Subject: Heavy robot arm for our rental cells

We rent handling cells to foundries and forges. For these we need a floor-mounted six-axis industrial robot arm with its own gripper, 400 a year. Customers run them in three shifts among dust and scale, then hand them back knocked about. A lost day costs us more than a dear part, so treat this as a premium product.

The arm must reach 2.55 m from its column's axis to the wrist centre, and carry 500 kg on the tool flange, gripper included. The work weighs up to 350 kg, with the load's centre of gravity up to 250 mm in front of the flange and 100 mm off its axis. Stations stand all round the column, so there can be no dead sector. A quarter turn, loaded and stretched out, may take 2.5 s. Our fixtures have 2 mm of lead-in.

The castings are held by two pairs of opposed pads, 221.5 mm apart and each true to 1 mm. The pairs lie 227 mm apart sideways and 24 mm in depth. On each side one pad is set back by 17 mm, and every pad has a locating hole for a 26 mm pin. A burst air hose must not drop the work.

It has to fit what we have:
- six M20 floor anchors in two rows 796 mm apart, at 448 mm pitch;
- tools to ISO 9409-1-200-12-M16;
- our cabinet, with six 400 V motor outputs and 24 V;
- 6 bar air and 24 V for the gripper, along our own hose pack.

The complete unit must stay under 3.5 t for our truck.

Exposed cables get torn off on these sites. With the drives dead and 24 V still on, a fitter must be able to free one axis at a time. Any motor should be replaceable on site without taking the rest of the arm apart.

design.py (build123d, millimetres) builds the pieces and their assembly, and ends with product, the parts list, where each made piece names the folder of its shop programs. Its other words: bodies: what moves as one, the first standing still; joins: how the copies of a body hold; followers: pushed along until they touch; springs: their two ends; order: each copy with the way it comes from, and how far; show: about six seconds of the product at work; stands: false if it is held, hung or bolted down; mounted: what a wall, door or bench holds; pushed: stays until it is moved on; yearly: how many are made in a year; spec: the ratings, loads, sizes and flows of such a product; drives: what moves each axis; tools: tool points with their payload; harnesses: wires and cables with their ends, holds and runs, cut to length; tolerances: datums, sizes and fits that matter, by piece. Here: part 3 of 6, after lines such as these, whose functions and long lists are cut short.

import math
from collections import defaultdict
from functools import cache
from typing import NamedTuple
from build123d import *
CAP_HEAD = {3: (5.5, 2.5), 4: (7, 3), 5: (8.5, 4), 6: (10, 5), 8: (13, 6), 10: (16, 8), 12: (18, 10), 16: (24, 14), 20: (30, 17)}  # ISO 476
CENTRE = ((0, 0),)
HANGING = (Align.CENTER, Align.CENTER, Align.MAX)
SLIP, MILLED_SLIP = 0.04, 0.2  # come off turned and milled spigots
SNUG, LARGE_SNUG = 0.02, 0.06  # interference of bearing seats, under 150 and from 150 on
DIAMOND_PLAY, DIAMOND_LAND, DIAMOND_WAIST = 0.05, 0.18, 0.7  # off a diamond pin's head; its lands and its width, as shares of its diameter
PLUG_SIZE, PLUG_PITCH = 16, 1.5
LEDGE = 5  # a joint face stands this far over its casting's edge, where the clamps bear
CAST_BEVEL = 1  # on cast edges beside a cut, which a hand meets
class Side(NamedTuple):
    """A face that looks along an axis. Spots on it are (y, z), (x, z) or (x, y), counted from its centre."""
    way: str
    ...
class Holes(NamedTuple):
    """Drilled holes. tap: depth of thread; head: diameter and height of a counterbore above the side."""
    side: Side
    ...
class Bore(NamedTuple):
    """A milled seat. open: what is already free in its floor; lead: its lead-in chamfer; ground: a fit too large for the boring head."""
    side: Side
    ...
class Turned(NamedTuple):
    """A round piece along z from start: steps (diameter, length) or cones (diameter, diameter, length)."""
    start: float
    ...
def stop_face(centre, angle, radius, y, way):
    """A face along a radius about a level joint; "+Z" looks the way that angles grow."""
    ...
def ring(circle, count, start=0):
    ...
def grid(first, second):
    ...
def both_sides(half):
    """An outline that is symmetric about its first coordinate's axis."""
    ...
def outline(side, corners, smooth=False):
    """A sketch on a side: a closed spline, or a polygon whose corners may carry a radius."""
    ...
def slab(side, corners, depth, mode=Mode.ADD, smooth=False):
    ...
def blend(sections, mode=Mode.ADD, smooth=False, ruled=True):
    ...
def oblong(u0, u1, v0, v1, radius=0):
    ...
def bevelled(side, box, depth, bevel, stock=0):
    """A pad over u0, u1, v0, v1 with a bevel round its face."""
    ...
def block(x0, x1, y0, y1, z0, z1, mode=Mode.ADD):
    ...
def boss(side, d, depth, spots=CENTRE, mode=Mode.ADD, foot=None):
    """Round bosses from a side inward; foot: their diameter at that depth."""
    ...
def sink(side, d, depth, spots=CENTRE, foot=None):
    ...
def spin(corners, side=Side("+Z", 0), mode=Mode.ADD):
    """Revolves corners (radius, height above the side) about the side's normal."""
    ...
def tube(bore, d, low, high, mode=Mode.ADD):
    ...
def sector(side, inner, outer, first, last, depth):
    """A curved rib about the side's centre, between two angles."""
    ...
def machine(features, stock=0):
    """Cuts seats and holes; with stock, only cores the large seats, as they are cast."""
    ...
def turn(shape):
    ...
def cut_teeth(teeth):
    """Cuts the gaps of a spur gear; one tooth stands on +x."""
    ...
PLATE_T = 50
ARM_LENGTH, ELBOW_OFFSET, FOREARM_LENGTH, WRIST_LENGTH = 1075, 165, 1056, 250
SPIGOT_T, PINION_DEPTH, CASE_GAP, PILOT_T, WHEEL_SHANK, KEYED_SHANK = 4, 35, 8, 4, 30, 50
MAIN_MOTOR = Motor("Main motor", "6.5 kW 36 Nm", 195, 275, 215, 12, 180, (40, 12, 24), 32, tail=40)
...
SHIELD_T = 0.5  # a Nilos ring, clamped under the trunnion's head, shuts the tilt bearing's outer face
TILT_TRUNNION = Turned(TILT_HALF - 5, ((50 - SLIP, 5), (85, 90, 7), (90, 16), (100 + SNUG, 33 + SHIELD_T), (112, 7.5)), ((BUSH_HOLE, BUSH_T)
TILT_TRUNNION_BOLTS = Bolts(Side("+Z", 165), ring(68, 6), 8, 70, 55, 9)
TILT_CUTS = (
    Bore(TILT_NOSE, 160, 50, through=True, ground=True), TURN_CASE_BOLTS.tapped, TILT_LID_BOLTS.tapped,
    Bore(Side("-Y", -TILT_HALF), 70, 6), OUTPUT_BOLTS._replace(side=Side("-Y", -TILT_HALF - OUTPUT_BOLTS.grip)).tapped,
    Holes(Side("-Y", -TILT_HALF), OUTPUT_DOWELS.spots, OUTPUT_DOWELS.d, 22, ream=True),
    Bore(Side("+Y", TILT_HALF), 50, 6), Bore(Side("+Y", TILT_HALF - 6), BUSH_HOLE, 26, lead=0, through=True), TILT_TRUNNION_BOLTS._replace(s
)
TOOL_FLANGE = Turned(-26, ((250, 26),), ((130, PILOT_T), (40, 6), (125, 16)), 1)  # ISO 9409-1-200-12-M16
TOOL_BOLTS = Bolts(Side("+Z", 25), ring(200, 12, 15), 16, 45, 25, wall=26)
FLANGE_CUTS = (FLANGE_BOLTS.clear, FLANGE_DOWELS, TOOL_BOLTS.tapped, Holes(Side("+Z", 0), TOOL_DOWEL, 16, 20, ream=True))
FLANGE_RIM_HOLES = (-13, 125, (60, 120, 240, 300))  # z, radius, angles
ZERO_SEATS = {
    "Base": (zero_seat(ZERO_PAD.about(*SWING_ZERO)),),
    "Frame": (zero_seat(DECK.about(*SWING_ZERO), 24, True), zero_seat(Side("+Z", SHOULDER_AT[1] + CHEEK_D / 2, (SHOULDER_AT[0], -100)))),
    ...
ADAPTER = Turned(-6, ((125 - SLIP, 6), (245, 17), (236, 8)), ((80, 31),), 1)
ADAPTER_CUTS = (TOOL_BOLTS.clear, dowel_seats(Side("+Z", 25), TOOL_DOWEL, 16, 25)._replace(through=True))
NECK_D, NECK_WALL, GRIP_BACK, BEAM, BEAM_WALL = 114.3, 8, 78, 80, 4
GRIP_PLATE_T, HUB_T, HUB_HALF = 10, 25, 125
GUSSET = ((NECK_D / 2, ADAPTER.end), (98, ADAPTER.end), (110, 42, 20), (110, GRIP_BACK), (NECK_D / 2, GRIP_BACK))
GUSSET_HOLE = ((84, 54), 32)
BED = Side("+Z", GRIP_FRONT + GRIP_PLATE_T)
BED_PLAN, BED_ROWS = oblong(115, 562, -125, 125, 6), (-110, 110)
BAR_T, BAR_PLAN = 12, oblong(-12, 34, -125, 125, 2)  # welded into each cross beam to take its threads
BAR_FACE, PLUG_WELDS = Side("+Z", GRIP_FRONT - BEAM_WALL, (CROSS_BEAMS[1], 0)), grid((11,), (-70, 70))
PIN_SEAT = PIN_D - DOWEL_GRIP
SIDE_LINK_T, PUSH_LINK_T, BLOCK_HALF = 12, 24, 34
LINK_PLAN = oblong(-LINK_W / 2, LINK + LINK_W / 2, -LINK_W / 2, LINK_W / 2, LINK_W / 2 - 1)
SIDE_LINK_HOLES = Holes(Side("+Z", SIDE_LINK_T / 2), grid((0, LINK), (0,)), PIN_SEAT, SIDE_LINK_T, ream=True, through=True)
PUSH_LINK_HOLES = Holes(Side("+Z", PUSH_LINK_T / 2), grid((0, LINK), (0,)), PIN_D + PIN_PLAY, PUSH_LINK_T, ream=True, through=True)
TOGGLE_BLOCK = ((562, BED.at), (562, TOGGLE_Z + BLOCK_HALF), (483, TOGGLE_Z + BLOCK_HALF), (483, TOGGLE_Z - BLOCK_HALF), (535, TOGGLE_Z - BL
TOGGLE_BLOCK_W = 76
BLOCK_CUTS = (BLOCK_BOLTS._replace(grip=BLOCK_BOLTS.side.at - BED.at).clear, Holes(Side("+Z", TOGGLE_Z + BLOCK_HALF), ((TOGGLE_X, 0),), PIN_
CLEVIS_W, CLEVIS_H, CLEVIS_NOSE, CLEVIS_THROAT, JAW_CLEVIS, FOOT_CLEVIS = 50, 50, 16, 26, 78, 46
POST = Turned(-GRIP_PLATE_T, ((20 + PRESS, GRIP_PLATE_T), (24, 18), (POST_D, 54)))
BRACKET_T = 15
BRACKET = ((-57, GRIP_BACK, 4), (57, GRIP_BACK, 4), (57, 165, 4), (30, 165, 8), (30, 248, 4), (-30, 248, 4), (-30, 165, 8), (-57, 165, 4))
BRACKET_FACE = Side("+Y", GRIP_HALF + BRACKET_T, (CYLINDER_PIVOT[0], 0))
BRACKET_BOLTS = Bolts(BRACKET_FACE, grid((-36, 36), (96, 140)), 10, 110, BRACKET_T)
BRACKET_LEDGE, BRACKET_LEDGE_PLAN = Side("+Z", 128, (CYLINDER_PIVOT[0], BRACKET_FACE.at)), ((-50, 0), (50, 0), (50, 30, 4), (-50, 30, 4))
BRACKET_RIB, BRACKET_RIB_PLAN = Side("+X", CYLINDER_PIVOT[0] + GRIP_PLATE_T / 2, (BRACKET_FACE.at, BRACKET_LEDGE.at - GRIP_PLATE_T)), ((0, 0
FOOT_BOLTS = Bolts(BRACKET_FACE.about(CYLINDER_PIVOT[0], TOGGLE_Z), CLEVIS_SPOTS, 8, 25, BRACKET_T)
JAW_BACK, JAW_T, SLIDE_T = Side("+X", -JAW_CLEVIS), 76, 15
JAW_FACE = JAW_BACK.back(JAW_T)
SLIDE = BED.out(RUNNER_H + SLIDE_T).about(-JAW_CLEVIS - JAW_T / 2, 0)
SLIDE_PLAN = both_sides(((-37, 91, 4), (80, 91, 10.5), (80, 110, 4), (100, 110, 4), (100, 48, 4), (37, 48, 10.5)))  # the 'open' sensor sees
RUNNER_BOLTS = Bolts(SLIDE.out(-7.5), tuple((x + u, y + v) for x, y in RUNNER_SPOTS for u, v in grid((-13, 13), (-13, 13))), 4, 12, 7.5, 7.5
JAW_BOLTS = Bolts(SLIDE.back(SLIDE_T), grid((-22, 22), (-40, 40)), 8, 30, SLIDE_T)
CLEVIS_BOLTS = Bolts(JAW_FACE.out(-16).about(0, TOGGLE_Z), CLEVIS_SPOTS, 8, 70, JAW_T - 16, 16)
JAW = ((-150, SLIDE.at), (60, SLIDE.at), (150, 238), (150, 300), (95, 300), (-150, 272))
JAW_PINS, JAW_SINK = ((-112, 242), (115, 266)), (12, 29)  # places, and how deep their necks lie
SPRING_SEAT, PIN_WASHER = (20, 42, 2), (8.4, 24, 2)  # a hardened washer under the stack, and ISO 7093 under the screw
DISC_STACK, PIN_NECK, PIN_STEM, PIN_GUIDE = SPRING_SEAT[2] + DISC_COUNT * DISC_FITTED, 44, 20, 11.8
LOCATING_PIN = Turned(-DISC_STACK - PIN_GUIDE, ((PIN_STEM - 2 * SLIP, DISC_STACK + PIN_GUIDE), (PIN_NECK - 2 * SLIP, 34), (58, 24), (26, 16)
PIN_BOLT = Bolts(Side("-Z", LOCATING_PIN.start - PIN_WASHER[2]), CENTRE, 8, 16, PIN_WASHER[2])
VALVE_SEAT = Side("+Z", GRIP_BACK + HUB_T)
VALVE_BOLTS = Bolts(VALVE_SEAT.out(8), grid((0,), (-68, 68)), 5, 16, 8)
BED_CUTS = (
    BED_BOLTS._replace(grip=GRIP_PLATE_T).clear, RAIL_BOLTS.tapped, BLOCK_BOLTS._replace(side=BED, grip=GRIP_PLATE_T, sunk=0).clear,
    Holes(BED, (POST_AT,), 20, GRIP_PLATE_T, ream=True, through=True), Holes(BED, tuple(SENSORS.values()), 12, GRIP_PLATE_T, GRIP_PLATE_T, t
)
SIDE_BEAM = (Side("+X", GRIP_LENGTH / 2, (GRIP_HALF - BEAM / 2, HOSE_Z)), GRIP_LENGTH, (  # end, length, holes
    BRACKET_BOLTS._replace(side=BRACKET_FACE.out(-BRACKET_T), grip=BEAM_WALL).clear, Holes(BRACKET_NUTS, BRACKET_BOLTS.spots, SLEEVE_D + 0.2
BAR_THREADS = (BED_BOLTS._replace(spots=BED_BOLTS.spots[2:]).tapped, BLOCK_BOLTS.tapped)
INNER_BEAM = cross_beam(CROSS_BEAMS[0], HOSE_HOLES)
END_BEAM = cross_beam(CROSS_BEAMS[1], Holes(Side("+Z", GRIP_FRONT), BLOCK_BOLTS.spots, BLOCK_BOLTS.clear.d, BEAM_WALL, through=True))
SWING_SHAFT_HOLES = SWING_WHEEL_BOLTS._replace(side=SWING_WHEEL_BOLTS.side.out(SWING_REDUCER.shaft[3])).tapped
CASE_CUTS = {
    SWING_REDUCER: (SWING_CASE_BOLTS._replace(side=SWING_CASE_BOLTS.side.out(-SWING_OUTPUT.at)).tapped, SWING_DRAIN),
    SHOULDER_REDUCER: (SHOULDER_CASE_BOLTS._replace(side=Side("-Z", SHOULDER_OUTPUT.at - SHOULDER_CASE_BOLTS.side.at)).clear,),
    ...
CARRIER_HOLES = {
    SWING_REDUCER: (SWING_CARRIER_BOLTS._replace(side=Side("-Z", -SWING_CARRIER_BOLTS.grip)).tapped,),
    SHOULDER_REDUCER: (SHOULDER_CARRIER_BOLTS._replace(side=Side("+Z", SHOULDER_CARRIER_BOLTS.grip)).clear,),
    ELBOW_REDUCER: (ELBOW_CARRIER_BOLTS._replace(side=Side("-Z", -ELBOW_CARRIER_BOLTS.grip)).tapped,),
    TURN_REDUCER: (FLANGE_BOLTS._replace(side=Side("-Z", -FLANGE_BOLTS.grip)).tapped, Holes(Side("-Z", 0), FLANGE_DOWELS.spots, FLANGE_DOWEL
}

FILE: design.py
def make_support_cheek(stock=0):
    inner, middle, outer = SUPPORT_WALL
    with BuildPart() as cheek:
        slab(Side("+Y", middle), SUPPORT_SIDE, middle - inner)
        blend([(Side("+Y", middle), SUPPORT_SWELL_FOOT), (Side("+Y", outer), SUPPORT_SWELL)])
        slab(Side("+Y", outer), SUPPORT_SIDE, outer - inner, Mode.INTERSECT)
        blend([(Side("+Y", y), corners) for y, corners in SUPPORT_CHIN])
        slab(Side("+Y", SUPPORT_CHIN[1][0]), SUPPORT_CHIN[1][1], 8)
        boss(SUPPORT_FACE._replace(at=middle), 224, middle - SUPPORT_INSIDE)
        boss(SUPPORT_FACE.out(stock), 140, 5 + stock)
        slab(FAR_EAR.about(0, 0), EAR, EAR_T)
        slab(Side("+Z", WALL_TOP), ((234, outer), (EAR[0][0], FAR_EAR.at), (EAR[0][0], outer)), WALL_TOP - EAR[0][1])
        slab(SUPPORT_BOLTS.side.out(SUPPORT_BOLTS.sunk), SUPPORT_SOLE, SUPPORT_BOLTS.grip + SUPPORT_BOLTS.sunk + stock)
        for x in (-235, -95, 45):  # ribs
            slab(Side("+X", x + 8), ((SUPPORT_INSIDE + 3, 530), (inner + 1, 530), (inner + 1, 790)), 16)
        machine((*SUPPORT_CUTS, EAR_LOCKS[FAR_EAR]), stock)
    return cheek.part


def make_motor_plate(stock=0):
    foot, top, height = WHEEL_BULGE
    with BuildPart() as plate:
        boss(MOTOR_PLATE_FACE.out(height), top, height, foot=foot)
        slab(MOTOR_PLATE_FACE.out(height), oblong(MOTOR_LAND, foot, -foot, foot), height, Mode.SUBTRACT)
        boss(MOTOR_PLATE_FACE, MOTOR_PLATE_D - 6, MOTOR_PLATE_T + stock)
        if stock:
            with BuildPart():
                boss(MOTOR_PLATE_FACE.out(stock), MOTOR_PLATE_D - 6, stock)
                slab(MOTOR_PLATE_FACE.out(stock), oblong(MOTOR_LAND, 200, -200, 200), stock, Mode.INTERSECT)
            boss(MOTOR_PLATE_FACE.out(height), 20, height, TOOLING_PADS, foot=24)
        rim = Turned(LEDGE, ((MOTOR_PLATE_D, MOTOR_PLATE_T - 2 * LEDGE),), edge=CAST_BEVEL)
        spin(rim.line() + rim.line(inner=True)[::-1], MOTOR_PLATE_SEAT)
        boss(MOTOR_PLATE_SEAT, MOTOR_PLATE_PILOT - MILLED_SLIP + 2 * stock, PILOT_T + stock)
        sink(MOTOR_PLATE_SEAT.back(PILOT_T + stock), 106 + stock, 8 + stock, foot=98)  # room for the input wheel
        machine(MOTOR_PLATE_CUTS, stock)
    return plate.part


def arm_body(wall=0):
    """The lower arm's flowing body less its scoop; with a wall, the room inside it."""
    sections = []
    for z, front, rear, near, far, near_front, far_front, far_rear in ARM_ROWS:
        front, rear, near, far = front + 1.1 * wall, rear - 1.2 * wall, near + 1.3 * wall, far - 1.1 * wall
        near_facet, far_facet, rear_facet = near_front + wall - front + 4, far_front + wall - front, rear - far_rear + wall
        corners = ((front, near + 0.8 * near_facet), (front + near_facet, near), (rear - 8, near), (rear, near + 8),
                   (rear, far - rear_facet), (rear - rear_facet, far), (front + far_facet, far), (front, far - 0.7 * far_facet))
        sections.append((Side("+Z", z), corners))
    with BuildPart() as body:
        blend(sections, ruled=False)
        blend([(Side("-Y", y + wall, (-0.8 * wall, -0.8 * wall)), corners) for y, corners in SCOOP], Mode.SUBTRACT, smooth=True)
        if wall:
            slab(Side("-Y", -50), ARM_ROOM, 550, Mode.INTERSECT)
    return body.part


def make_lower_arm(stock=0):
    with BuildPart() as arm:
        add(arm_body())
        slab(Side("-Y", -50), ARM_HEAD, 550, Mode.INTERSECT)
        slab(Side("+X", 300), HEAD_SLOPE, 600, Mode.SUBTRACT)
        slab(Side("+Y", 300), FAR_LEG_TRIM, 300 - FORK[0], Mode.SUBTRACT)
        for x, radius in ((400, HAUNCH_R), (HAUNCH_X, FAR_FILLET)):
            slab(Side("+X", x), (*grid(FORK, (-100,)), (FORK[1], CROTCH_Z, radius), (FORK[0], CROTCH_Z, NEAR_FILLET)), 800, Mode.SUBTRACT)
        boss(SHOULDER_HUB.out(stock), SHOULDER_HUB_D, FORK[0] - SHOULDER_HUB.at + stock)
        far_hub, far_hub_t = EYE_SIDE.about(0, 0).out(stock), EYE_SIDE.at - FORK[1] + stock
        boss(far_hub, FAR_HUB_D, far_hub_t, (CENTRE[0], EYE_SIDE.centre))
        slab(far_hub._replace(lean=-CRANK_ANGLE), oblong(0, CRANK, -FAR_HUB_D / 2, 0), far_hub_t)  # web under both bosses
        boss(ELBOW_RIM.out(stock), ELBOW_COVER_D + 2, 72 + stock)
        boss(EYE_BOSS, 140, FORK[1] - EYE_BOSS.at, foot=146)
        sector(ARM_LUG_FACE, *ARM_LUG, 85)
        blend([(Side("-Y", 300), SCOOP_PAD_FACE), (Side("-Y", 308), SCOOP_PAD), (Side("-Y", 322), SCOOP_PAD)])
        sink(ELBOW_HUB.out(72), DRUM_D + 10, 66)
        sink(ELBOW_HUB.out(10), ELBOW_REDUCER.case[0][0] + 10, 13)
        boss(ELBOW_HUB.out(stock), ELBOW_HUB_D, 98 + stock)
        for lug in ELBOW_STOPS:
            sector(ELBOW_STOP_FACE, *lug, 78)
        for side, spots in ((Side("-Y", NEAR_PAD_Y), NEAR_PADS), *((Side("+Y", y), spots) for y, spots in FAR_PADS)):
            for spot in spots:
                slab(side.about(*spot), ring(PAD_D, 6), 38)
        slab(Side("-Y", STRIP_Y), oblong(-170, 20, STRIP_Z - 19, STRIP_Z + 19, 18), 48)
        with BuildPart(mode=Mode.SUBTRACT) as room:
            block(-188, 188, 340, 398, 850, 1020)
            sink(ELBOW_RIM, ELBOW_COVER_D, 150)
            add(arm_body(ARM_WALL))
            for holes in ARM_PAD_HOLES:  # metal behind the tapped holes
                sink(holes.side, 36, holes.depth + 12, holes.spots)
        slab(Side("+Z", 960), oblong(-70, 70, 358, 426, 25), 110, Mode.SUBTRACT)  # cable way into the hub
        sink(ELBOW_RIM.out(stock), 298, ELBOW_RIM.at - ELBOW_CARRIER_BOLTS.side.at - ELBOW_CARRIER_BOLTS.sunk + stock)
        slab(Side("+Z", ARM_FLOOR + 4), CROTCH_WINDOW, CROTCH_T + FAR_FILLET + 4, Mode.SUBTRACT)
        boss(ARM_EARTH, EARTH_BOSS_D, EARTH_BOSS_T)
        spin(HUB_POCKET, SHOULDER_HUB, Mode.SUBTRACT)
        slab(Side("-Y", FORK[1]), FAR_LEG_POCKET, 55, Mode.SUBTRACT)
        machine(ARM_CUTS + ARM_PAD_HOLES + DAMPER_THREADS + ZERO_SEATS["Lower arm"], stock)
    return arm.part

def make_balancer_can(stock=0):
    with BuildPart() as can:
        spin((*CAN_HEAD, (CAN_D / 2, CAN_RIM.at + stock), (0, CAN_RIM.at + stock)), Side("+X", 0))
        boss(CAN_NOSE.out(stock), 126, 6 + stock)
        blend([(Side("-Y", y), [(x, z - drop) for x, z in CAN_LUG]) for y, drop in ((-100, 50), (-40, 0), (40, 0), (100, 50))])
        with BuildPart(mode=Mode.SUBTRACT):
            side, half, length = COLLAR_GAP
            for angle in COLLAR_GAPS:
                sector(side, CAN_D / 2 + 0.5, CAN_D / 2 + 15, angle - half, angle + half, length)
        for pad in CAN_PADS:
            bevelled(pad, CAN_PAD, 50, LEDGE, stock)
        spin(((0, CAN_FLOOR), (CAN_BORE / 2, CAN_FLOOR, 8), (CAN_BORE / 2, 500), (0, 500)), Side("+X", 0), Mode.SUBTRACT)
        for top, d in ((Side("+X", CAN_FLOOR + SPRING_STEP), OUTER_SPIGOT), (CAN_NOSE.back(ROD_GUIDE.outside[0][1]), INNER_SPIGOT)):
            boss(top, d - 2, SPRING_STEP + 4, foot=d)
        machine(CAN_CUTS, stock)
    return can.part


def make_balancer_lid(stock=0):
    with BuildPart() as lid:
        spin([(r, x - stock * (x == CAN_RIM.at)) for r, x in CAN_LID], Side("+X", 0))
        sink(CAN_RIM.back(4), 176, 44, foot=160)
        machine((CAN_BOLTS.clear, JACK_HOLES), stock)
    return lid.part


def make_balancer_eye(stock=0):
    with BuildPart() as eye:
        spin(both_sides(((0, EYE_T / 2 - 1), (EYE_D / 2 - 1, EYE_T / 2 - 1, 3), (EYE_D / 2, 0))), Side("+Y", 0))
        boss(EYE_FACE.out(stock), 140, EYE_T + 2 * stock)
        slab(EYE_NECK.out(stock), oblong(-23, 23, -30, 30, 18), 30 + stock)
        machine(EYE_CUTS, stock)
    return eye.part


def gear_case(side, depth, less=0):
    half = CASE_LOBE[1] - less
    boss(side, CASE_D - 2 * less, depth)
    slab(side, oblong(less - CASE_LOBE[0], 0, -half, half, half - 1), depth)


def ramp(*sections):
    """A blend between oblongs that stand on radii of the elbow."""
    blend([(stop_face(CENTRE[0], angle, 0, 0, "+Z"), oblong(*box)) for angle, box in sections])


def make_arm_housing(stock=0):
    floor = CASE_RIM.out(TRAIN_FLOOR - TRAIN_ROOF)
    with BuildPart() as housing:
        boss(DRUM_FACE.out(stock), DRUM_D - 60, 60)
        boss(DRUM_NEAR, DRUM_D, DRUM_T)
        for web in (DRUM_WEB, DRUM_LUG):
            slab(DRUM_NEAR, web, DRUM_T - 16 if web is DRUM_WEB else DRUM_STOP_ROOT.at - DRUM_NEAR.at)
        for inner, *lug in DRUM_STOPS:
            sector(DRUM_STOP_ROOT, inner - 20, *lug, 54)
            sector(DRUM_STOP_FACE, inner, *lug, DRUM_STOP_FACE.at - DRUM_STOP_ROOT.at)
        ramp(*STOP_RAMP)
        for inner, outer, first, last in DRUM_RIBS:
            sector(DRUM_NEAR.out(RIB_T), inner, outer, first, last, RIB_T + 2)
            for end, run in ((first, -RIB_RUN), (last, RIB_RUN)):
                ramp((end, (inner, outer, DRUM_NEAR.at - RIB_T, DRUM_NEAR.at + 2)), (end + run, (inner, outer, DRUM_NEAR.at + 1, DRUM_NEAR.at + 2)))
        boss(ELBOW_PORTS.side, 32, 8, ELBOW_PORTS.spots)
        spin(((0, -1), (DOME_D / 2 - 18, -1), (DOME_D / 2, -19), (DOME_D / 2, -130), (0, -130)), Side("-Y", 0))
        slab(Side("-Y", 1), CABLE_BAY, 129)
        slab(Side("-Y", -stock), ELBOW_MOTOR_PAD, BUSH_T + stock)
        boss(BARREL_NOSE.out(stock), BARREL_D, CASE_FRONT - BARREL_NOSE.at + 2 + stock)
        block(-150, 165, 60, 130, 30, 200)  # web between barrel and drum
        gear_case(CASE_RIM.out(stock), CASE_RIM.at - CASE_FRONT + stock)
        with BuildPart(mode=Mode.SUBTRACT):
            spin(CASE_BEVEL, CASE_RIM._replace(at=0))
            block(0, CASE_RIM.at, -200, 200, ELBOW_OFFSET + CASE_LOBE[1] + 3, 400, Mode.INTERSECT)
        slab(ROLL_MOTOR_SEAT.out(-2), ROLL_NECK, CASE_FRONT - ROLL_MOTOR_SEAT.at)
        slab(ROLL_MOTOR_SEAT.out(stock), oblong(-89, 89, -89, 89, 20), 20 + stock)
        block(168, 185, -371, -330, ELBOW_OFFSET - 58, ELBOW_OFFSET + 50)
        for pad in RIM_PADS:
            sector(CASE_RIM.out(-LEDGE), *pad, 18)
        for x0, x1, top, half in TOP_PADS:
            bevelled(Side("+Z", top), (x0, x1, -half, half), top - 262, 5)
        block(80, 104, -125, -96, 47, 58)  # lug under motor 4
        slab(Side("+Y", 122), oblong(-253, -206, 209, 283, 4), 90)
        boss(Side("+Z", 290, (31, 90)), 40, 70)
        boss(ROLL_DRAIN.side, 36, 60)
        sink(Side("-Y", BUSH_T), DOME_D - 2 * DOME_WALL, 140)
        slab(Side("-Y", BUSH_T), oblong(-62, 62, -203, -100, 15), 80, Mode.SUBTRACT)
        slab(HATCH, HATCH_MOUTH, 14, Mode.SUBTRACT)
        sink(PARTITION.out(36), DRUM_D - 50, 30)  # oil galleries
        sink(ROLL_DRAIN.side.out(-22), 20, 120)
        boss(ELBOW_MOTOR_SEAT.out(-2), 26, 30, MAIN_MOTOR.bolts.spots)
        sink(BARREL_NOSE.out(-70), BARREL_BORE, 305)
        for x0, x1, top, half in TOP_PADS[::2]:  # the long pads are cored out from the barrel
            slab(Side("+Z", top - DOME_WALL), oblong(x0 + DOME_WALL, x1 - DOME_WALL, DOME_WALL - half, half - DOME_WALL, 10), 40, Mode.SUBTRACT)
        boss(floor, 220, floor.at - 116)  # collar of the rear bearing
        sink(BARREL_NOSE.out(-50), 204, 25)
        sink(floor, 150, 70)
        for x, d in TRAIN_ROOMS:
            sink(CASE_RIM.out(stock).about(-x, ELBOW_OFFSET), d, TRAIN_ROOF - TRAIN_FLOOR + stock)
        for hand in (1, -1):
            slab(ROLL_MOTOR_SEAT.out(-32), [(u, hand * v, r) for u, v, r in NECK_GALLERY], 31, Mode.SUBTRACT)
            sink(floor, 46, 16, ((-THIRD_SHAFT_X, hand * 72),))
        blend([(Side("+X", 90), oblong(50, 138, 5, 62, 12)), (Side("+X", 166), oblong(98, 133, 31, 61, 12))], Mode.SUBTRACT)  # funnel to the tunnel
        machine(ARM_HOUSING_CUTS + ZERO_SEATS["Arm housing"], stock)
    return housing.part


def make_gear_cover(stock=0):
    with BuildPart() as cover:
        gear_case(GEAR_COVER_BACK.out(-1), GEAR_COVER_T - 1 - LEDGE, 3)
        chamfer(cover.edges().filter_by(Axis.X, reverse=True), CAST_BEVEL)
        gear_case(CASE_RIM.out(LEDGE), LEDGE + stock, 7)
        slab(GEAR_COVER_BACK.out(stock), CAP, 5 + stock, smooth=True)
        boss(GEAR_COVER_BACK.out(10), 76, 12, grid((-THIRD_SHAFT_X, -SECOND_SHAFT_X), (0,)), foot=84)
        machine(GEAR_COVER_CUTS, stock)
    return cover.part


def shrunk(corners, by):
    """An outline whose corners are moved inward."""
    inward = by if sum(a[0] * b[1] - b[0] * a[1] for a, b in zip(corners, (*corners[1:], corners[0]))) > 0 else -by
    moved = []
    for k, (u, v) in enumerate(corners):
        along = (Vector(corners[(k + 1) % len(corners)]) - Vector(corners[k - 1])).normalized()
        moved.append((u - along.Y * inward, v + along.X * inward))
    return moved


def make_cable_cap(stock=0):
    rim, height = GEAR_COVER_BACK, CAP_TOP - GEAR_COVER_BACK.at
    with BuildPart() as cap:
        slab(rim.out(LEDGE), shrunk(CAP, 3), LEDGE + stock, smooth=True)
        blend([(rim.out(LEDGE), CAP), (rim.out(height - 29), shrunk(CAP, 2)), (rim.out(height), CAP_CROWN)], smooth=True)
        with BuildPart(mode=Mode.SUBTRACT) as room:
            blend([(rim.out(-5), shrunk(CAP, COVER_WALL + 1)), (rim.out(height - 32), shrunk(CAP, COVER_WALL + 3)), (rim.out(height - COVER_WALL), shrunk(CAP_CROWN, 4))], smooth=True)
            sink(rim.back(6), 28, height + 6, CAP_BOLTS.spots)
        machine((CAP_BOLTS.clear,), stock)
    return cap.part


def rim_holes(z, radius, angles):
    d, depth = RIM_HOLE
    with Locations(*[Rot(0, 0, angle) * Side("+X", radius).place((0, z)) for angle in angles]):
        Cylinder(d / 2, depth, align=HANGING, mode=Mode.SUBTRACT)


def make_forearm_tube(stock=0):
    first, last = TUBE_FLANGE[0][0] - stock, TUBE_END.at + stock
    outside = (*TUBE_FLANGE, *TUBE_WAIST, *TUBE_JOURNALS)
    if stock:
        outside = (*((z - stock, r + stock) for z, r in TUBE_FLANGE[:4]), (TUBE_FLANGE[4][0] - stock, TUBE_FLANGE[4][1] + stock), *TUBE_FLANGE[5:], *TUBE_WAIST,
                   *((z + stock, r + stock) for z, r in TUBE_JOURNALS))
    core = ((first, TUBE_CORE[0][1]), *TUBE_CORE[1:-1], (last, TUBE_CORE[-1][1]))
    with BuildPart() as forearm:
        spin([(r, z) for z, r in (*outside, *core[::-1])])
        for line, angle in ((TUBE_FLAT, 0), (TUBE_FACET, FACET_ANGLE), (TUBE_FACET, -FACET_ANGLE)):
            flat = Solid.extrude(outline(Side("+X", 60), (*line, (120, line[-1][1]), (120, line[0][1]))), (-120, 0, 0))
            add([Rot(0, 0, angle + half) * flat for half in (0, 180)], mode=Mode.SUBTRACT)
        if not stock:
            machine(TUBE_CUTS + ZERO_SEATS["Forearm tube"])
            rim_holes(*TUBE_RIM_HOLES)
    return forearm.part


def make_wrist_housing(stock=0):
    bay = Side("+Y", CABLE_RIM.at + stock, BEND_MOTOR_SEAT.centre)
    with BuildPart() as wrist:
        blend([(Side("+X", x), oblong(-w, w, -h, h, r)) for x, w, h, r in WRIST_NECK], ruled=False)
        boss(WRIST_FACE.out(stock), 226, 6 + stock)
        boss(WRIST_FACE.out(5 + stock), 140 - MILLED_SLIP + 2 * stock, 6 + stock)
        boss(bay._replace(at=FORK_HALF + 6), MOTOR_BAY_D + 22, 2 * FORK_HALF + 12)
        slab(GEAR_RIM.out(-LEDGE), GEAR_CHEEK, -GEAR_RIM.at - FORK_HALF - LEDGE, smooth=True)
        slab(GEAR_RIM.out(stock), shrunk(GEAR_CHEEK, 3), LEDGE + stock, smooth=True)
        slab(CABLE_RIM.out(stock), CABLE_CHEEK, CABLE_RIM.at - FORK_HALF + stock, smooth=True)
        for rim, hand in ((GEAR_RIM, -1), (CABLE_RIM, 1)):
            blend([(rim.out(-2 * LEDGE), NECK_RIB), (rim._replace(at=hand * NECK_RIB_FOOT[0]), NECK_RIB_FOOT[1])])
        block(0, THROAT.at + THROAT_T, -FORK_HALF, FORK_HALF, -200, 200, Mode.SUBTRACT)
        slab(Side("-Y", -FORK_HALF), both_sides(((THROAT.at + THROAT_T, THROAT_HALF), (THROAT.at, THROAT_FLAT))), 2 * FORK_HALF)
        with BuildPart(mode=Mode.SUBTRACT):
            boss(bay, MOTOR_BAY_D, bay.at - BEND_MOTOR_SEAT.at - MOTOR_POCKET_T)
            block(0, THROAT.at + THROAT_T, -200, 200, -200, 200, Mode.SUBTRACT)
        if not stock:
            slab(BEND_MOTOR_SEAT.out(MOTOR_POCKET_T), MOTOR_POCKET, MOTOR_POCKET_T, Mode.SUBTRACT)
        for hand, seat in zip((1, -1), WRIST_DAMPER_SEATS):
            for (half, corners), mode in ((THROAT_BACKING, Mode.ADD), (PLUG_BAY_BACKING, Mode.ADD), (THROAT_RELIEF, Mode.SUBTRACT)):
                slab(Side("-Y", -half), [(x, hand * z) for x, z in corners], 2 * half, mode)
            slab(THROAT, oblong(-PLUG_BAY_HALF, PLUG_BAY_HALF, hand * PLUG_BAY_Z, hand * THROAT_HALF, 12), THROAT_T, Mode.SUBTRACT)
            along, across = (size / 2 + DAMPER_PLAY for size in DAMPERS["Wrist damper"])
            slab(seat.out(DAMPER_T), oblong(-along - DAMPER_T, along, -across, across, 8), DAMPER_T, Mode.SUBTRACT)
        sink(Side("-X", TRAIN_MOTOR_X), 200, WRIST_BOLTS.side.at - WRIST_BOLTS.sunk - TRAIN_MOTOR_X)
        for x, d in ((0, 330), *TRAIN_ROOMS[1:]):
            sink(GEAR_RIM.out(stock).about(x, 0), d, GEAR_FLOOR.at - GEAR_RIM.at + stock)
        with BuildPart(mode=Mode.SUBTRACT):
            sector(GEAR_FLOOR, *FLOOR_POCKET)
        sink(GEAR_FLOOR, 140, 60)
        sink(CABLE_RIM, 100, 60)
        machine((*WRIST_CUTS, DRIVER_WAYS, *WRIST_DAMPER_THREADS, *ZERO_SEATS["Wrist housing"]), stock)
    return wrist.part


def dome(rim, foot, crown, rows, wall=0, mode=Mode.ADD):
    """A cover that rises from its foot on the rim to its crown; with a wall, the room under it."""
    sections = []
    for height, share in ((-4, 0), *rows[1:]) if wall else rows:
        corners = [(u + (cu - u) * share, v + (cv - v) * share) for (u, v), (cu, cv) in zip(foot, crown)]
        sections.append((rim.out(height - wall * max(share, 0.2)), shrunk(corners, wall)))
    blend(sections, mode, smooth=True, ruled=False)


def screw_bays(side, spots, width, height):
    """Bays for the screws of a wrist cover, open toward its edge."""
    for u, v in spots:
        spine = min(max(u, 0), TRAIN_MOTOR_X)
        plane = Plane(side.point((u, v)), side.point((u, v)) - side.point((spine, 0)), side.normal)
        with BuildSketch(plane) as bay:
            with Locations((20, 0)):
                SlotCenterToCenter(40, width)
        extrude(bay.sketch, height, mode=Mode.SUBTRACT)


def make_wrist_gear_cover(stock=0):
    joint, height = GEAR_RIM.back(), GEAR_DOME[-1][0]
    with BuildPart() as cover:
        slab(GEAR_RIM.out(LEDGE), shrunk(GEAR_CHEEK, 3), LEDGE + stock, smooth=True)
        blend([(GEAR_RIM.out(LEDGE), GEAR_CHEEK), (GEAR_RIM.out(GEAR_DOME[0][0]), shrunk(GEAR_CHEEK, 0.5))], smooth=True)
        dome(GEAR_RIM, GEAR_DOME_FOOT, GEAR_CROWN, GEAR_DOME)
        boss(GEAR_RIM.out(height + 3), BADGE_D - 4, 4, foot=BADGE_D + 2)
        for (x, d), top in zip(TRAIN_ROOMS, (OUTPUT_TEETH.high + 4, SECOND_WHEEL_TEETH.high + 3, TRAIN_ROOF)):
            sink(joint.out(4).about(x, 0), d + 2, top - GEAR_RIM_HEIGHT + 4, foot=d - 2)
        sink(joint.out(4), 210, height - 6, foot=170)
        boss(GEAR_ROOF.about(THIRD_SHAFT_X, 0), 90, 20)
        sink(GEAR_ROOF.out(8).about(THIRD_SHAFT_X, 0), 120, 8, foot=100)
        screw_bays(GEAR_RIM_BOLTS.side.out(2), GEAR_RIM_BOLTS.spots, 18, height)
        machine(GEAR_CAP_CUTS, stock)
    return cover.part


def make_wrist_cable_cover(stock=0):
    height = CABLE_DOME[-1][0]
    with BuildPart() as cover:
        slab(CABLE_RIM.out(LEDGE), shrunk(CABLE_CHEEK, 3), LEDGE + stock, smooth=True)
        dome(CABLE_RIM, CABLE_CHEEK, CABLE_CROWN, CABLE_DOME)
        boss(CABLE_RIM.out(height + 2), BADGE_D - 30, 4, foot=BADGE_D - 10)
        with BuildPart(mode=Mode.SUBTRACT) as room:
            dome(CABLE_RIM, CABLE_CHEEK, CABLE_CROWN, CABLE_DOME, COVER_WALL + 1)
            screw_bays(CABLE_RIM.out(-8), CABLE_RIM_BOLTS.spots, 24, height + 8)
        screw_bays(CABLE_RIM_BOLTS.side.out(2), CABLE_RIM_BOLTS.spots, 14, height)
        machine((CABLE_RIM_BOLTS.clear,), stock)
    return cover.part


def make_tilt_housing(stock=0):
    with BuildPart() as housing:
        slab(TILT_NOSE.out(-LEDGE), TILT_HEAD, 74 - LEDGE)
        slab(*HEAD_GROOVE, Mode.SUBTRACT)
        boss(TILT_NOSE.out(stock), 202, LEDGE + stock)
        boss(TILT_TAIL.out(stock), TILT_D, 220 + stock)
        boss(Side("+Y", TILT_HALF + stock), 136, 2 * (TILT_HALF + stock))
        sink(TILT_TAIL.out(stock), TILT_BORE, TILT_TAIL.at - TILT_NOSE.at - 50 + stock)
        machine(TILT_CUTS + ZERO_SEATS["Tilt housing"], stock)
    return housing.part


# ---------------------------------------------------------------- turned pieces

def turned_piece(shape, teeth=None, cuts=(), key=None, keyway=None):
    with BuildPart() as piece:
        turn(shape)
        if teeth:
            cut_teeth(teeth)
        if key:
            width, _, length, floor, z = key
            with BuildSketch(Plane.YZ.offset(floor)):
                with Locations((0, z)):
                    SlotOverall(length, width, rotation=90)
            extrude(amount=6, mode=Mode.SUBTRACT)
        if keyway:
            width, height, _, floor, _ = keyway
            block(0, floor + height + 0.3, -width / 2, width / 2, shape.start, shape.end, Mode.SUBTRACT)
        machine(cuts)
    return piece.part


def make_main_pinion():
    return turned_piece(MAIN_PINION, MAIN_PINION_TEETH)


def make_elbow_pinion():
    return turned_piece(ELBOW_PINION, ELBOW_PINION_TEETH)


def make_idler():
    return turned_piece(IDLER, IDLER_TEETH)


def make_idler_pin():
    return turned_piece(IDLER_PIN)


def make_swing_wheel():
    return turned_piece(SWING_WHEEL, SWING_WHEEL_TEETH, (SWING_WHEEL_BOLTS.clear,))


def make_input_wheel():
    return turned_piece(INPUT_WHEEL, INPUT_WHEEL_TEETH, key=INPUT_KEY)


def make_output_wheel():
    return turned_piece(OUTPUT_WHEEL, OUTPUT_TEETH, OUTPUT_CUTS)


def make_third_pinion():
    return turned_piece(THIRD_SHAFT, THIRD_PINION_TEETH, key=THIRD_KEY)


def make_second_wheel():
    return turned_piece(SECOND_WHEEL, SECOND_WHEEL_TEETH, keyway=THIRD_KEY)


def make_second_pinion():
    return turned_piece(SECOND_SHAFT, SECOND_PINION_TEETH, key=SECOND_KEY)


def make_first_wheel():
    return turned_piece(FIRST_WHEEL, FIRST_WHEEL_TEETH, keyway=SECOND_KEY)


def make_first_pinion():
    return turned_piece(FIRST_PINION, FIRST_PINION_TEETH)


def make_swing_sleeve():
    return turned_piece(SWING_SLEEVE)


def make_elbow_sleeve():
    return turned_piece(ELBOW_SLEEVE)


def make_roll_sleeve():
    return turned_piece(ROLL_SLEEVE)


def make_support_shaft():
    return turned_piece(SUPPORT_SHAFT, cuts=(SUPPORT_BOLT.tapped,))


def make_bearing_cap():
    return turned_piece(BEARING_CAP, cuts=(BEARING_CAP_ROOM, BEARING_CAP_BOLTS.clear))


def make_eye_pin():
    return turned_piece(EYE_PIN, cuts=(EYE_BOLT.tapped, EYE_PIN_BOLTS.clear))


def make_eye_ring():
    return turned_piece(EYE_RING, cuts=(EYE_RING_BOLTS.clear,))


def make_rod_guide():
    return turned_piece(ROD_GUIDE)


def make_trunnion():
    return turned_piece(TRUNNION, cuts=(PULLER_HOLE,))


def make_balancer_piston():
    return turned_piece(PISTON)


def make_balancer_rod():
    across, low, high = ROD_FLATS
    with BuildPart() as rod:
        boss(Side("+Z", ROD_LENGTH), ROD_D, ROD_LENGTH)
        for hand in (1, -1):
            block(-ROD_D, ROD_D, hand * across / 2, hand * ROD_D, low, high, Mode.SUBTRACT)
        machine(ROD_HOLES)
    return rod.part


def make_pinion_guard():
    return turned_piece(PINION_GUARD)


def make_tilt_trunnion():
    return turned_piece(TILT_TRUNNION, cuts=(TILT_TRUNNION_BOLTS.clear,))


def make_tool_flange():
    with BuildPart() as flange:
        turn(TOOL_FLANGE)
        machine(FLANGE_CUTS + ZERO_SEATS["Tool flange"])
        rim_holes(*FLANGE_RIM_HOLES)
    return flange.part


def make_adapter_disc():
    return turned_piece(ADAPTER, cuts=ADAPTER_CUTS)


def make_stop_post():
    return turned_piece(POST)


def make_locating_pin():
    return turned_piece(LOCATING_PIN, cuts=(PIN_BOLT.tapped,))

# ---------------------------------------------------------------- plates, blocks and sections

def flat_piece(side, corners, thickness, cuts=()):
    with BuildPart() as piece:
        slab(side, corners, thickness)
        machine(cuts)
    return piece.part


def round_plate(side, d, thickness, cuts):
    with BuildPart() as plate:
        boss(side, d, thickness)
        machine(cuts)
    return plate.part


def make_floor_plate():
    return flat_piece(Side("+Z", PLATE_T), FLOOR_PLATE, PLATE_T, (ANCHOR_HOLES, BASE_BOLTS.tapped))


def make_stop_pin():
    return flat_piece(STOP_SIDE, STOP_PIN, STOP_T, (STOP_EYE,))


def board_spots(name):
    """The mounting holes of a board, on the connector plate."""
    (u, v), length, width = BOARDS[name]
    return grid((u - length / 2 + 5, u, u + length / 2 - 5), (v - width / 2 + 5, v + width / 2 - 5))


def make_connector_plate():
    face = BOX_FACE.out(PANEL_T)
    with BuildPart() as plate:
        slab(face, PANEL, PANEL_T)
        slab(face, POWER_CUTOUT, PANEL_T, Mode.SUBTRACT)
        sink(face, SIGNAL_HOLE, PANEL_T, (SIGNAL_AT,))
        sink(face, BUTTON_HOLE, PANEL_T, [(BOARDS["Brake release board"][0][0] + u, v) for u, v in BUTTON_SPOTS])
        for name in BOARDS:
            sink(face, STANDOFF_D, PANEL_T, board_spots(name))
        machine((PANEL_BOLTS.clear, POWER_BOLTS.clear, EARTH_BOLT.clear, *PANEL_THREADS))
    return plate.part


def bare_board(name):
    (u, v), length, width = BOARDS[name]
    with BuildPart() as board:
        block(-length / 2, length / 2, -width / 2, width / 2, 0, BOARD_T)
        sink(Side("+Z", BOARD_T, (-u, -v)), BOARD_HOLE, BOARD_T, board_spots(name))
    return board.part


def make_measurement_board():
    return bare_board("Measurement board")


def make_brake_release_board():
    return bare_board("Brake release board")


def make_button_guard():
    return flat_piece(BUTTON_GUARD_FACE, BUTTON_GUARD, BUTTON_GUARD_T, BUTTON_GUARD_CUTS)


def deck_bracket(y, toe, side, foot_bolts, clamp_bolts):
    """A bent bracket on the frame's deck that carries a cable clamp."""
    low, outer = DECK.at, y + GUIDE_T
    with BuildPart() as bracket:
        slab(Side("+X", 500), ((y, 900), (y, low, 2 * GUIDE_T), (toe, low), (toe, low + GUIDE_T), (outer, low + GUIDE_T, GUIDE_T), (outer, 900)), 1000)
        slab(Side("-Y", -200), side, 400, Mode.INTERSECT)
        machine((foot_bolts.clear, clamp_bolts.tapped))
    return bracket.part


def make_cable_guide():
    return deck_bracket(GUIDE_Y, GUIDE_TOE, GUIDE_SIDE, GUIDE_BOLTS, GUIDE_CLAMP_BOLTS)


def make_cable_mast():
    return deck_bracket(MAST_Y, MAST_TOE, MAST_SIDE, MAST_BOLTS, MAST_CLAMP_BOLTS)


def make_cable_guard():
    back, low = GUARD_X - GUARD_T, CROTCH_Z - GUARD_T
    with BuildPart() as guard:
        slab(Side("-Y", 0), ((GUARD_X, 600), (GUARD_X, low, 2 * GUARD_T), (GUARD_TOE, low), (GUARD_TOE, CROTCH_Z), (back, CROTCH_Z, GUARD_T), (back, 600)), 300)
        slab(Side("+X", 0), GUARD_SIDE, 300, Mode.INTERSECT)
        machine((GUARD_BOLTS.clear,))
    return guard.part


def make_joint_bracket():
    top = JOINT_HEIGHT + 12
    with BuildPart() as bracket:
        slab(Side("+X", JOINT_HALF), ((0, top), (0, 0, 2 * JOINT_T), (JOINT_TOE, 0), (JOINT_TOE, JOINT_T), (JOINT_T, JOINT_T, JOINT_T), (JOINT_T, top)), 2 * JOINT_HALF)
        for x, width, height in JOINT_WINDOWS.values():
            slab(Side("-Y", 0, (x, JOINT_HEIGHT)), oblong(-width / 2, width / 2, -height / 2, height / 2), JOINT_T, Mode.SUBTRACT)
        machine((JOINT_BOLTS.clear,))
    return bracket.part


def make_elbow_cover():
    return round_plate(ELBOW_COVER_BOLTS.side, ELBOW_COVER_D, ELBOW_COVER_T, (ELBOW_COVER_BOLTS.clear,))


def make_hatch_cover():
    return flat_piece(HATCH_BOLTS.side, HATCH_COVER, HATCH_T, (HATCH_BOLTS.clear,))


def make_partition():
    return round_plate(PARTITION, PARTITION_D, PARTITION_T, PARTITION_CUTS)


def make_tilt_lid():
    return round_plate(TILT_LID_BOLTS.side, TILT_D, TILT_LID_T, (TILT_LID_BOLTS.clear,))


def make_adapter_neck():
    with BuildPart() as neck:
        tube(NECK_D - 2 * NECK_WALL, NECK_D, ADAPTER.end, GRIP_BACK)
    return neck.part


def make_pinion_spacer():
    return make_ring(*PINION_SPACER)


def make_gusset():
    side = Side("-Y", -GRIP_PLATE_T / 2)
    return flat_piece(side, GUSSET, GRIP_PLATE_T, (Holes(side, GUSSET_HOLE[:1], GUSSET_HOLE[1], GRIP_PLATE_T),))


def make_hub_plate():
    driver_ways = Holes(VALVE_SEAT, TOOL_BOLTS.spots, 28, HUB_T)
    return flat_piece(VALVE_SEAT, oblong(-HUB_HALF, HUB_HALF, -HUB_HALF, HUB_HALF, 2), HUB_T, (driver_ways, VALVE_BOLTS.tapped))


def beam(end, length, cuts):
    """A length of square hollow section, EN 10219."""
    half, bore = BEAM / 2, BEAM / 2 - BEAM_WALL
    with BuildPart() as piece:
        slab(end, oblong(-half, half, -half, half, 1.5 * BEAM_WALL), length)
        slab(end, oblong(-bore, bore, -bore, bore, 0.5 * BEAM_WALL), length, Mode.SUBTRACT)
        machine(cuts)
    return piece.part


def make_side_beam():
    return beam(*SIDE_BEAM)


def make_inner_beam():
    return beam(*INNER_BEAM)


def make_end_beam():
    return beam(*END_BEAM)


def make_tapping_bar():
    return flat_piece(BAR_FACE, BAR_PLAN, BAR_T, BAR_THREADS)


def make_bed_plate():
    return flat_piece(BED, BED_PLAN, GRIP_PLATE_T, BED_CUTS)


def make_toggle_block():
    return flat_piece(Side("-Y", -TOGGLE_BLOCK_W / 2), TOGGLE_BLOCK, TOGGLE_BLOCK_W, BLOCK_CUTS)


def make_side_link():
    return flat_piece(SIDE_LINK_HOLES.side, LINK_PLAN, SIDE_LINK_T, (SIDE_LINK_HOLES,))


def make_push_link():
    return flat_piece(PUSH_LINK_HOLES.side, LINK_PLAN, PUSH_LINK_T, (PUSH_LINK_HOLES,))


def clevis_shape(reach):
    """Side, outline, width and holes of a fork whose pin stands so far from its foot."""
    half, gap = CLEVIS_H / 2, PUSH_LINK_T / 2 + 0.5
    corners = both_sides(((-reach, half), (CLEVIS_NOSE, half), (CLEVIS_NOSE, gap), (-CLEVIS_THROAT, gap, 10.5)))
    pin = Holes(Side("+Z", half), CENTRE, PIN_SEAT, CLEVIS_H, ream=True, through=True)
    return Side("-Y", -CLEVIS_W / 2), corners, CLEVIS_W, (pin, FOOT_BOLTS._replace(side=Side("-X", -reach - FOOT_BOLTS.grip)).tapped)


def make_jaw_clevis():
    return flat_piece(*clevis_shape(JAW_CLEVIS))


def make_foot_clevis():
    return flat_piece(*clevis_shape(FOOT_CLEVIS))


def make_cylinder_bracket():
    return flat_piece(BRACKET_FACE, BRACKET, BRACKET_T, (BRACKET_BOLTS.clear, FOOT_BOLTS.clear))


def make_bracket_ledge():
    return flat_piece(BRACKET_LEDGE, BRACKET_LEDGE_PLAN, GRIP_PLATE_T)


def make_bracket_rib():
    return flat_piece(BRACKET_RIB, BRACKET_RIB_PLAN, GRIP_PLATE_T)


def make_slide():
    return flat_piece(SLIDE, SLIDE_PLAN, SLIDE_T, (RUNNER_BOLTS.clear, JAW_BOLTS.clear))


def pin_seats(hand):
    """Where the shoulders of a jaw's pins stand."""
    return [JAW_FACE.out(-JAW_SINK[hand * y > 0]).about(hand * y, z) for y, z in JAW_PINS]


def jaw_shape(hand):
    """Side, outline, thickness and holes of a jaw; both rise toward the far side of the gripper."""
    guides = []
    for seat in pin_seats(hand):
        front, depth = JAW_FACE.about(*seat.centre), seat.at - JAW_FACE.at + DISC_STACK
        guides += [Bore(front, PIN_NECK, depth), Holes(front.out(-depth), CENTRE, PIN_STEM, PIN_GUIDE, ream=True, through=True),
                   Bore(front.back(JAW_T), PIN_WASHER[1] + 2, JAW_T - depth - PIN_GUIDE, lead=0)]
    return JAW_FACE, [(hand * y, z) for y, z in JAW], JAW_T, (*guides, CLEVIS_BOLTS.clear, JAW_BOLTS.tapped)


def make_upper_jaw():
    return flat_piece(*jaw_shape(1))


def make_lower_jaw():
    return flat_piece(*jaw_shape(-1))


def coil_spring(outside, wire, _, seat):
    with BuildPart() as spring:
        tube(outside - 2 * wire, outside, 0, SPRING_LENGTH - 2 * seat)
    return spring.part


def make_outer_spring():
    return coil_spring(*SPRINGS["Outer spring"])


def make_inner_spring():
    return coil_spring(*SPRINGS["Inner spring"])


# ---------------------------------------------------------------- bought parts

@cache
def make_ring(bore, d, width, low=0):
    with BuildPart() as part:
        tube(bore, d, low, low + width)
    return part.part


@cache
def make_screw(size, length):
    """ISO 4762, or ISO 4017 at M24."""
    with BuildPart() as screw:
        boss(Side("+Z", 0), size, length)
        if size in CAP_HEAD:
            head, key = CAP_HEAD[size]
            boss(Side("+Z", size), head, size)
            slab(Side("+Z", size), ring(key / math.cos(math.pi / 6), 6), 0.55 * size, Mode.SUBTRACT)
        else:
            slab(Side("+Z", 15), ring(41.6, 6), 15)
    return screw.part


@cache
def make_dowel(d, length):
    return turned_piece(Turned(0, ((d, length),), edge=d / 16))


def make_diamond_pin(d, length):
    """Its head bears on two lands along y, and leaves the distance to the round pin free by 0.14 each way."""
    head, land = d - DIAMOND_PLAY, DIAMOND_LAND * d / 2
    crest = math.sqrt(head ** 2 / 4 - land ** 2)
    with BuildPart() as pin:
        turn(Turned(0, ((d, length / 2), (head, length / 2)), edge=d / 16))
        for hand in (1, -1):
            relief = both_sides(((hand * DIAMOND_WAIST * d / 2, 0), (hand * land, crest), (hand * land, d), (hand * d, d)))
            slab(Side("+Z", length), relief, length / 2, Mode.SUBTRACT)
    return pin.part


def make_spring_pin(d, length):
    """ISO 8752, closed down to its hole."""
    with BuildPart() as pin:
        turn(Turned(0, ((d, length),), ((d - 2 * round(d / 5), length),), d / 16))
        block(0, d, -d / 40, d / 40, 0, length, Mode.SUBTRACT)
    return pin.part


def make_pull_dowel():
    return turned_piece(PULL_DOWEL, cuts=(PULL_THREAD,))


def make_eye_stud():
    return turned_piece(Turned(-STUD_LENGTH, ((STUD_D, STUD_LENGTH),)))


def make_lock_screw():
    with BuildPart() as screw:
        turn(LOCK_SCREW)
        slab(Side("+Z", 0), ring(5.8, 6), 6, Mode.SUBTRACT)
    return screw.part


def make_grease_nipple():
    with BuildPart() as nipple:
        turn(Turned(-5.5, ((8, 5.5), (7, 3), (7, 4.6, 3), (4.6, 6.5, 1.5), (6.5, 4, 2.5)), edge=0))
        slab(Side("+Z", 3), ring(10.4, 6), 3)
    return nipple.part


def make_plug(length, collar):
    with BuildPart() as plug:
        turn(Turned(-length, ((PLUG_SIZE, length), (21, collar)) if collar else ((PLUG_SIZE, length),)))
        slab(Side("+Z", collar), ring(9.2, 6), 5 + collar, Mode.SUBTRACT)
    return plug.part


def make_o_ring(bore, cord):
    with BuildPart() as seal:
        Torus((bore + cord) / 2, cord / 2)
    return seal.part


def make_shim(bore, seat):
    return make_ring(bore, seat - 0.2, SHIM_T, -SHIM_T)


def make_key(key):
    width, height, length, floor, z = key
    with BuildPart() as part:
        with BuildSketch(Plane.YZ.offset(floor)):
            with Locations((0, z)):
                SlotOverall(length, width, rotation=90)
        extrude(amount=height)
    return part.part


def make_bearing_ring(name, outer):
    """The outer ring, or the inner ring with its rollers; a taper opens toward +z."""
    kind, bore, d, width = BEARINGS[name]
    wall, taper = (d - bore) / 2, "taper" in kind
    low, high = (d / 2 - wall * share for share in ((0.42, 0.16) if taper else (0.25, 0.25)))
    with BuildPart() as race:
        if outer:
            spin(((low, 0), (d / 2, 0), (d / 2, width - taper), (high, width - taper)))
            for z in (0.3, width - 1.8) if "sealed" in kind else ():
                tube(bore + 0.5 * wall + 0.1, 2 * low, z, z + 1.5)
        else:
            rib, lift = bore / 2 + 0.25 * wall, 0.5 * taper
            rollers = [(low + (high - low) * z / (width - taper) - 0.02, z) for z in (2, width - 2)]
            spin(((bore / 2, lift), (rib, lift), (rib, 2), *rollers, (rib, width - 2), (rib, width), (bore / 2, width)))
    return race.part


def make_bearing_shield(name):
    """It lies on the inner ring, and its rim runs on the outer one."""
    _, bore, d, _ = BEARINGS[name]
    hole, rim = bore / 2 + 0.05, d / 2 - 1.5
    with BuildPart() as shield:
        spin(((hole, 0), (rim - SHIELD_T, 0), (rim - SHIELD_T, -0.95), (rim, -0.95), (rim, SHIELD_T), (hole, SHIELD_T)))
    return shield.part


def make_seal(name):
    bore, d, width = SEALS[name]
    with BuildPart() as seal:
        spin(((bore / 2 + 1, 0), (d / 2, 0), (d / 2, width), (d / 2 - 2, width), (d / 2 - 2, 2), (bore / 2 + 3, 2), (bore / 2 + 3, width - 1), (bore / 2, width - 1), (bore / 2, width - 3)))
    return seal.part


def make_rod_wiper():
    """Its lip stands 3 out of the rod guide."""
    bore, d, width = ROD_WIPER
    lip = bore / 2
    with BuildPart() as wiper:
        spin(((lip, -3), (lip + 1.5, -3), (lip + 2.5, 0), (d / 2, 0), (d / 2, width), (lip + 1, width), (lip + 1, 0), (lip, -1.5)))
    return wiper.part


def eightfold(corners):
    quarter = (*corners, *(corner[::-1] for corner in reversed(corners)))
    return both_sides((*quarter, *((-u, v) for u, v in reversed(quarter))))


def motor_outline(motor, less=0):
    return eightfold([(u * motor.side - less * share, v * motor.side - less) for (u, v), share in zip(MOTOR_CORNER, (1, 1, 0.4))])


def motor_room(motor):
    """Diameter of the stator."""
    return round(min(motor.side - 16, motor.circle - CAP_HEAD[motor.screw][0] - 16))


def motor_flutes(motor):
    """Corner flutes that let a driver reach the flange screws."""
    with BuildSketch(Plane.XY.offset(-motor.bolts.grip)) as flutes:
        with PolarLocations(motor.circle / 2 + 20, 4, 45):
            SlotCenterToCenter(40, CAP_HEAD[motor.screw][0] + 8)
    extrude(flutes.sketch, -motor.length, mode=Mode.SUBTRACT)


@cache
def make_motor_case(motor):
    body, journal = round(0.8 * motor.length), motor.shaft[0]
    with BuildPart() as case:
        slab(Side("+Z", 0), motor_outline(motor), body)
        slab(Side("+Z", 0), eightfold(((motor.side / 2, 0.385 * motor.side),)), motor.bolts.grip)
        boss(Side("+Z", SPIGOT_T), motor.spigot - SLIP, SPIGOT_T)
        motor_flutes(motor)
        sink(Side("+Z", -24), motor_room(motor), body)
        boss(Side("+Z", -motor.shield), motor_room(motor), 16)  # rear bearing shield
        sink(Side("+Z", -6), journal + 30, body)
        sink(Side("+Z", SPIGOT_T), journal + 1, 20)
        machine((motor.bolts.clear,))
    return case.part


@cache
def make_motor_cap(motor):
    joint = Side("+Z", -round(0.8 * motor.length))
    with BuildPart() as cap:
        blend([(joint, motor_outline(motor)), (Side("+Z", MOTOR_BEVEL - motor.length), motor_outline(motor)), (Side("+Z", -motor.length), motor_outline(motor, MOTOR_BEVEL))])
        motor_flutes(motor)
        sink(joint, motor_room(motor), motor.length + joint.at - MOTOR_BEVEL)
    return cap.part


def make_motor_stator(motor):
    d, bore, end = motor_room(motor), motor.stator[0], 4 - motor.shield
    with BuildPart() as stator:
        tube(bore * d, d, end + 14, -42)
        tube((bore + 0.06) * d, 0.9 * d, end, -28)  # winding heads
    return stator.part


def make_motor_rotor(motor):
    d, length, bore = motor.shaft
    with BuildPart() as rotor:
        boss(Side("+Z", length), motor.tail, length + motor.length - 12)
        boss(Side("+Z", length), d, length + motor.shield + 15)
        boss(Side("+Z", -42), motor.stator[0] * motor_room(motor) - 2, motor.shield - 60)
        boss(Side("+Z", -motor.shield - 23), 0.6 * motor_room(motor), 4)  # brake disc
        sink(Side("+Z", length), bore, PINION_DEPTH)
        if motor is TURN_MOTOR:
            width, height, _, floor, _ = TURN_KEY
            block(-width / 2, width / 2, 0, floor + height + 0.3, length - PINION_DEPTH, length, Mode.SUBTRACT)
    return rotor.part


def make_motor_brake(motor):
    d, top = 0.8 * motor_room(motor), -motor.shield - 16
    with BuildPart() as brake:
        tube(motor.tail + 4, d, top - 36, top)
        tube(0, 0.8 * d, top - 11.5, top - 6.5, Mode.SUBTRACT)
    return brake.part


def make_motor_resolver(motor):
    return make_ring(motor.tail + 1, motor.tail + 34, 16, -motor.shield - 68)


def make_motor_bearing(motor):
    return make_ring(motor.shaft[0] + 0.1, motor.shaft[0] + 30, 16)


def make_motor_sockets():
    """Two M23 sockets, for power and resolver, on their box; they open toward +z."""
    spots = grid((0,), (-SOCKET_PITCH / 2, SOCKET_PITCH / 2))
    with BuildPart() as box:
        Box(SOCKET_BOX, SOCKET_PITCH + SOCKET_BOX, SOCKET_BOX)
        chamfer(box.edges(), 3)
        boss(Side("+Z", SOCKET_BOX / 2 + SOCKET_T), 23, SOCKET_T, spots)
        sink(Side("+Z", SOCKET_BOX / 2 + SOCKET_T), 19, SOCKET_T, spots)
        boss(Side("+Z", SOCKET_BOX / 2 + SOCKET_T - 2), 15, SOCKET_T, spots)  # contact inserts
    return box.part


def make_motor_header():
    with BuildPart() as header:
        Box(HEADER_BOX, HEADER_PITCH + 20, HEADER_BOX)
        for y, (length, width) in ((-HEADER_PITCH / 2, (14, 9.8)), (HEADER_PITCH / 2, (13.1, 7.1))):
            slab(Side("+Z", HEADER_BOX / 2, (0, y)), oblong(-width / 2, width / 2, -length / 2, length / 2), 11, Mode.SUBTRACT)
    return header.part


def make_motor_outlet():
    with BuildPart() as outlet:
        Box(HEADER_BOX, 30, HEADER_BOX)
        chamfer(outlet.edges(), 1)
    return outlet.part


def reducer_levels(reducer):
    """Heights of the front bearing, the two discs, the rear bearing and the crank gears."""
    return [round(share * reducer.carrier[1]) for share in (0.2, 0.36, 0.51, 0.66, 0.84)]


def crank_spots(reducer):
    return ring((reducer.shaft[0] + 0.92 * reducer.carrier[0]) / 2, 3)


def carrier_posts(reducer, low, high, play=0, mode=Mode.ADD):
    with BuildSketch(Plane.XY.offset(low)) as posts:
        for post in (60, 180, 300):
            SlotArc(Edge.make_circle(reducer.circle / 2 - 2, start_angle=post - 23, end_angle=post + 23), 1.5 * reducer.screw + 4 + 2 * play)
    extrude(posts.sketch, high - low, dir=(0, 0, 1), mode=mode)


def make_reducer_case(reducer):
    d, length = reducer.carrier
    _, low, _, high, _ = reducer_levels(reducer)
    shape = Turned(CASE_GAP, reducer.case, edge=1)
    with BuildPart() as case:
        turn(shape._replace(outside=(*reducer.case[:-1], (reducer.case[-1][0] - SLIP, reducer.case[-1][1]))))
        sink(Side("-Z", 0), d + 8, shape.end if reducer.shaft[1] else length + 2)
        tube(d, d + 10, low, high)
        boss(Side("+Z", high), 0.025 * d, high - low, ring(d + 1, 40))  # ring pins
        sink(Side("-Z", CASE_GAP), d + 20, 8)
        machine(CASE_CUTS[reducer])
    return case.part


def make_reducer_carrier(reducer):
    d = reducer.carrier[0]
    land, low, _, high, back = reducer_levels(reducer)
    with BuildPart() as carrier:
        turn(Turned(0, ((d - SLIP, land), (0.92 * d, low - land))))
        carrier_posts(reducer, low, high)
        boss(Side("+Z", back), 0.92 * d, back - high)
        sink(Side("+Z", back), reducer.shaft[0] + 0.1, back - land + 1)
        sink(Side("+Z", back), 0.1 * d, back - land, crank_spots(reducer))
        if reducer.mouth:
            sink(Side("-Z", 0), reducer.mouth, land)
        machine(CARRIER_HOLES[reducer])
    return carrier.part


def make_reducer_disc(reducer):
    d = reducer.carrier[0]
    _, low, middle, high, _ = reducer_levels(reducer)
    thick = min(middle - low, high - middle) - 0.5
    with BuildPart() as disc:
        tube(reducer.shaft[0] + 6, 0.975 * d, 0, thick)
        carrier_posts(reducer, 0, thick, 0.01 * d, Mode.SUBTRACT)
        sink(Side("+Z", thick), 0.16 * d, thick, crank_spots(reducer))
    return disc.part


def make_reducer_crank(reducer):
    d, length = reducer.carrier
    land, low, _, high, back = reducer_levels(reducer)
    gear = (0.92 * d - reducer.shaft[0]) / 2 - 1
    return turned_piece(Turned(land, ((0.1 * d, low - land), (0.16 * d, high - low), (0.1 * d, back + 2 - high), (gear, length - back - 4)), edge=0))


def make_reducer_shaft(reducer):
    d, bore, seat, end = reducer.shaft
    land, low, _, high, _ = reducer_levels(reducer)
    steps = (d, low - land), (d + 4, high - low), (d, end - high)
    if not bore:
        return turned_piece(Turned(land, (*steps, (seat - SNUG, WHEEL_SHANK))), key=TURN_KEY)
    depth, joint = (WHEEL_SHANK, {"cuts": (SWING_SHAFT_HOLES,)}) if reducer is SWING_REDUCER else (KEYED_SHANK, {"keyway": INPUT_KEY})
    return turned_piece(Turned(land, steps, ((bore, end - land - depth), (seat, depth))), **joint)


def make_reducer_bearing(reducer):
    land, low = reducer_levels(reducer)[:2]
    return make_ring(0.92 * reducer.carrier[0] + 0.1, reducer.carrier[0] + 8, low - land - 0.1)


def make_reducer_seal(reducer):
    return make_ring(reducer.carrier[0] - 3, reducer.carrier[0] + 20, 8, CASE_GAP)  # its lip presses on the carrier


def make_damper(name, bolts):
    along, across = DAMPERS[name]
    return flat_piece(Side("+Z", DAMPER_T), oblong(-along / 2, along / 2, -across / 2, across / 2, 4), DAMPER_T, (bolts.clear,))


def make_cable_clamp(bundle, holes=CLAMP_HOLES):
    with BuildPart() as clamp:
        block(-CLAMP_W / 2, CLAMP_W / 2, -CLAMP_L / 2, CLAMP_L / 2, 0, CLAMP_H)
        sink(Side("+X", CLAMP_W / 2, (0, CLAMP_H / 2)), bundle, CLAMP_W)
        machine(holes)
    return clamp.part


def make_cable_bush(bundle, hole=BUSH_HOLE):
    return turned_piece(Turned(-BUSH_T, ((hole, BUSH_T), (hole + 6, 3)), ((bundle, BUSH_T + 3),), 1))


def make_blanking_plug():
    d = DRIVER_WAYS.d
    return turned_piece(Turned(-THROAT_T, ((d, THROAT_T), (d + 5, 2))), cuts=(Bore(Side("-Z", -THROAT_T), d - 6, THROAT_T - 1, lead=0),))
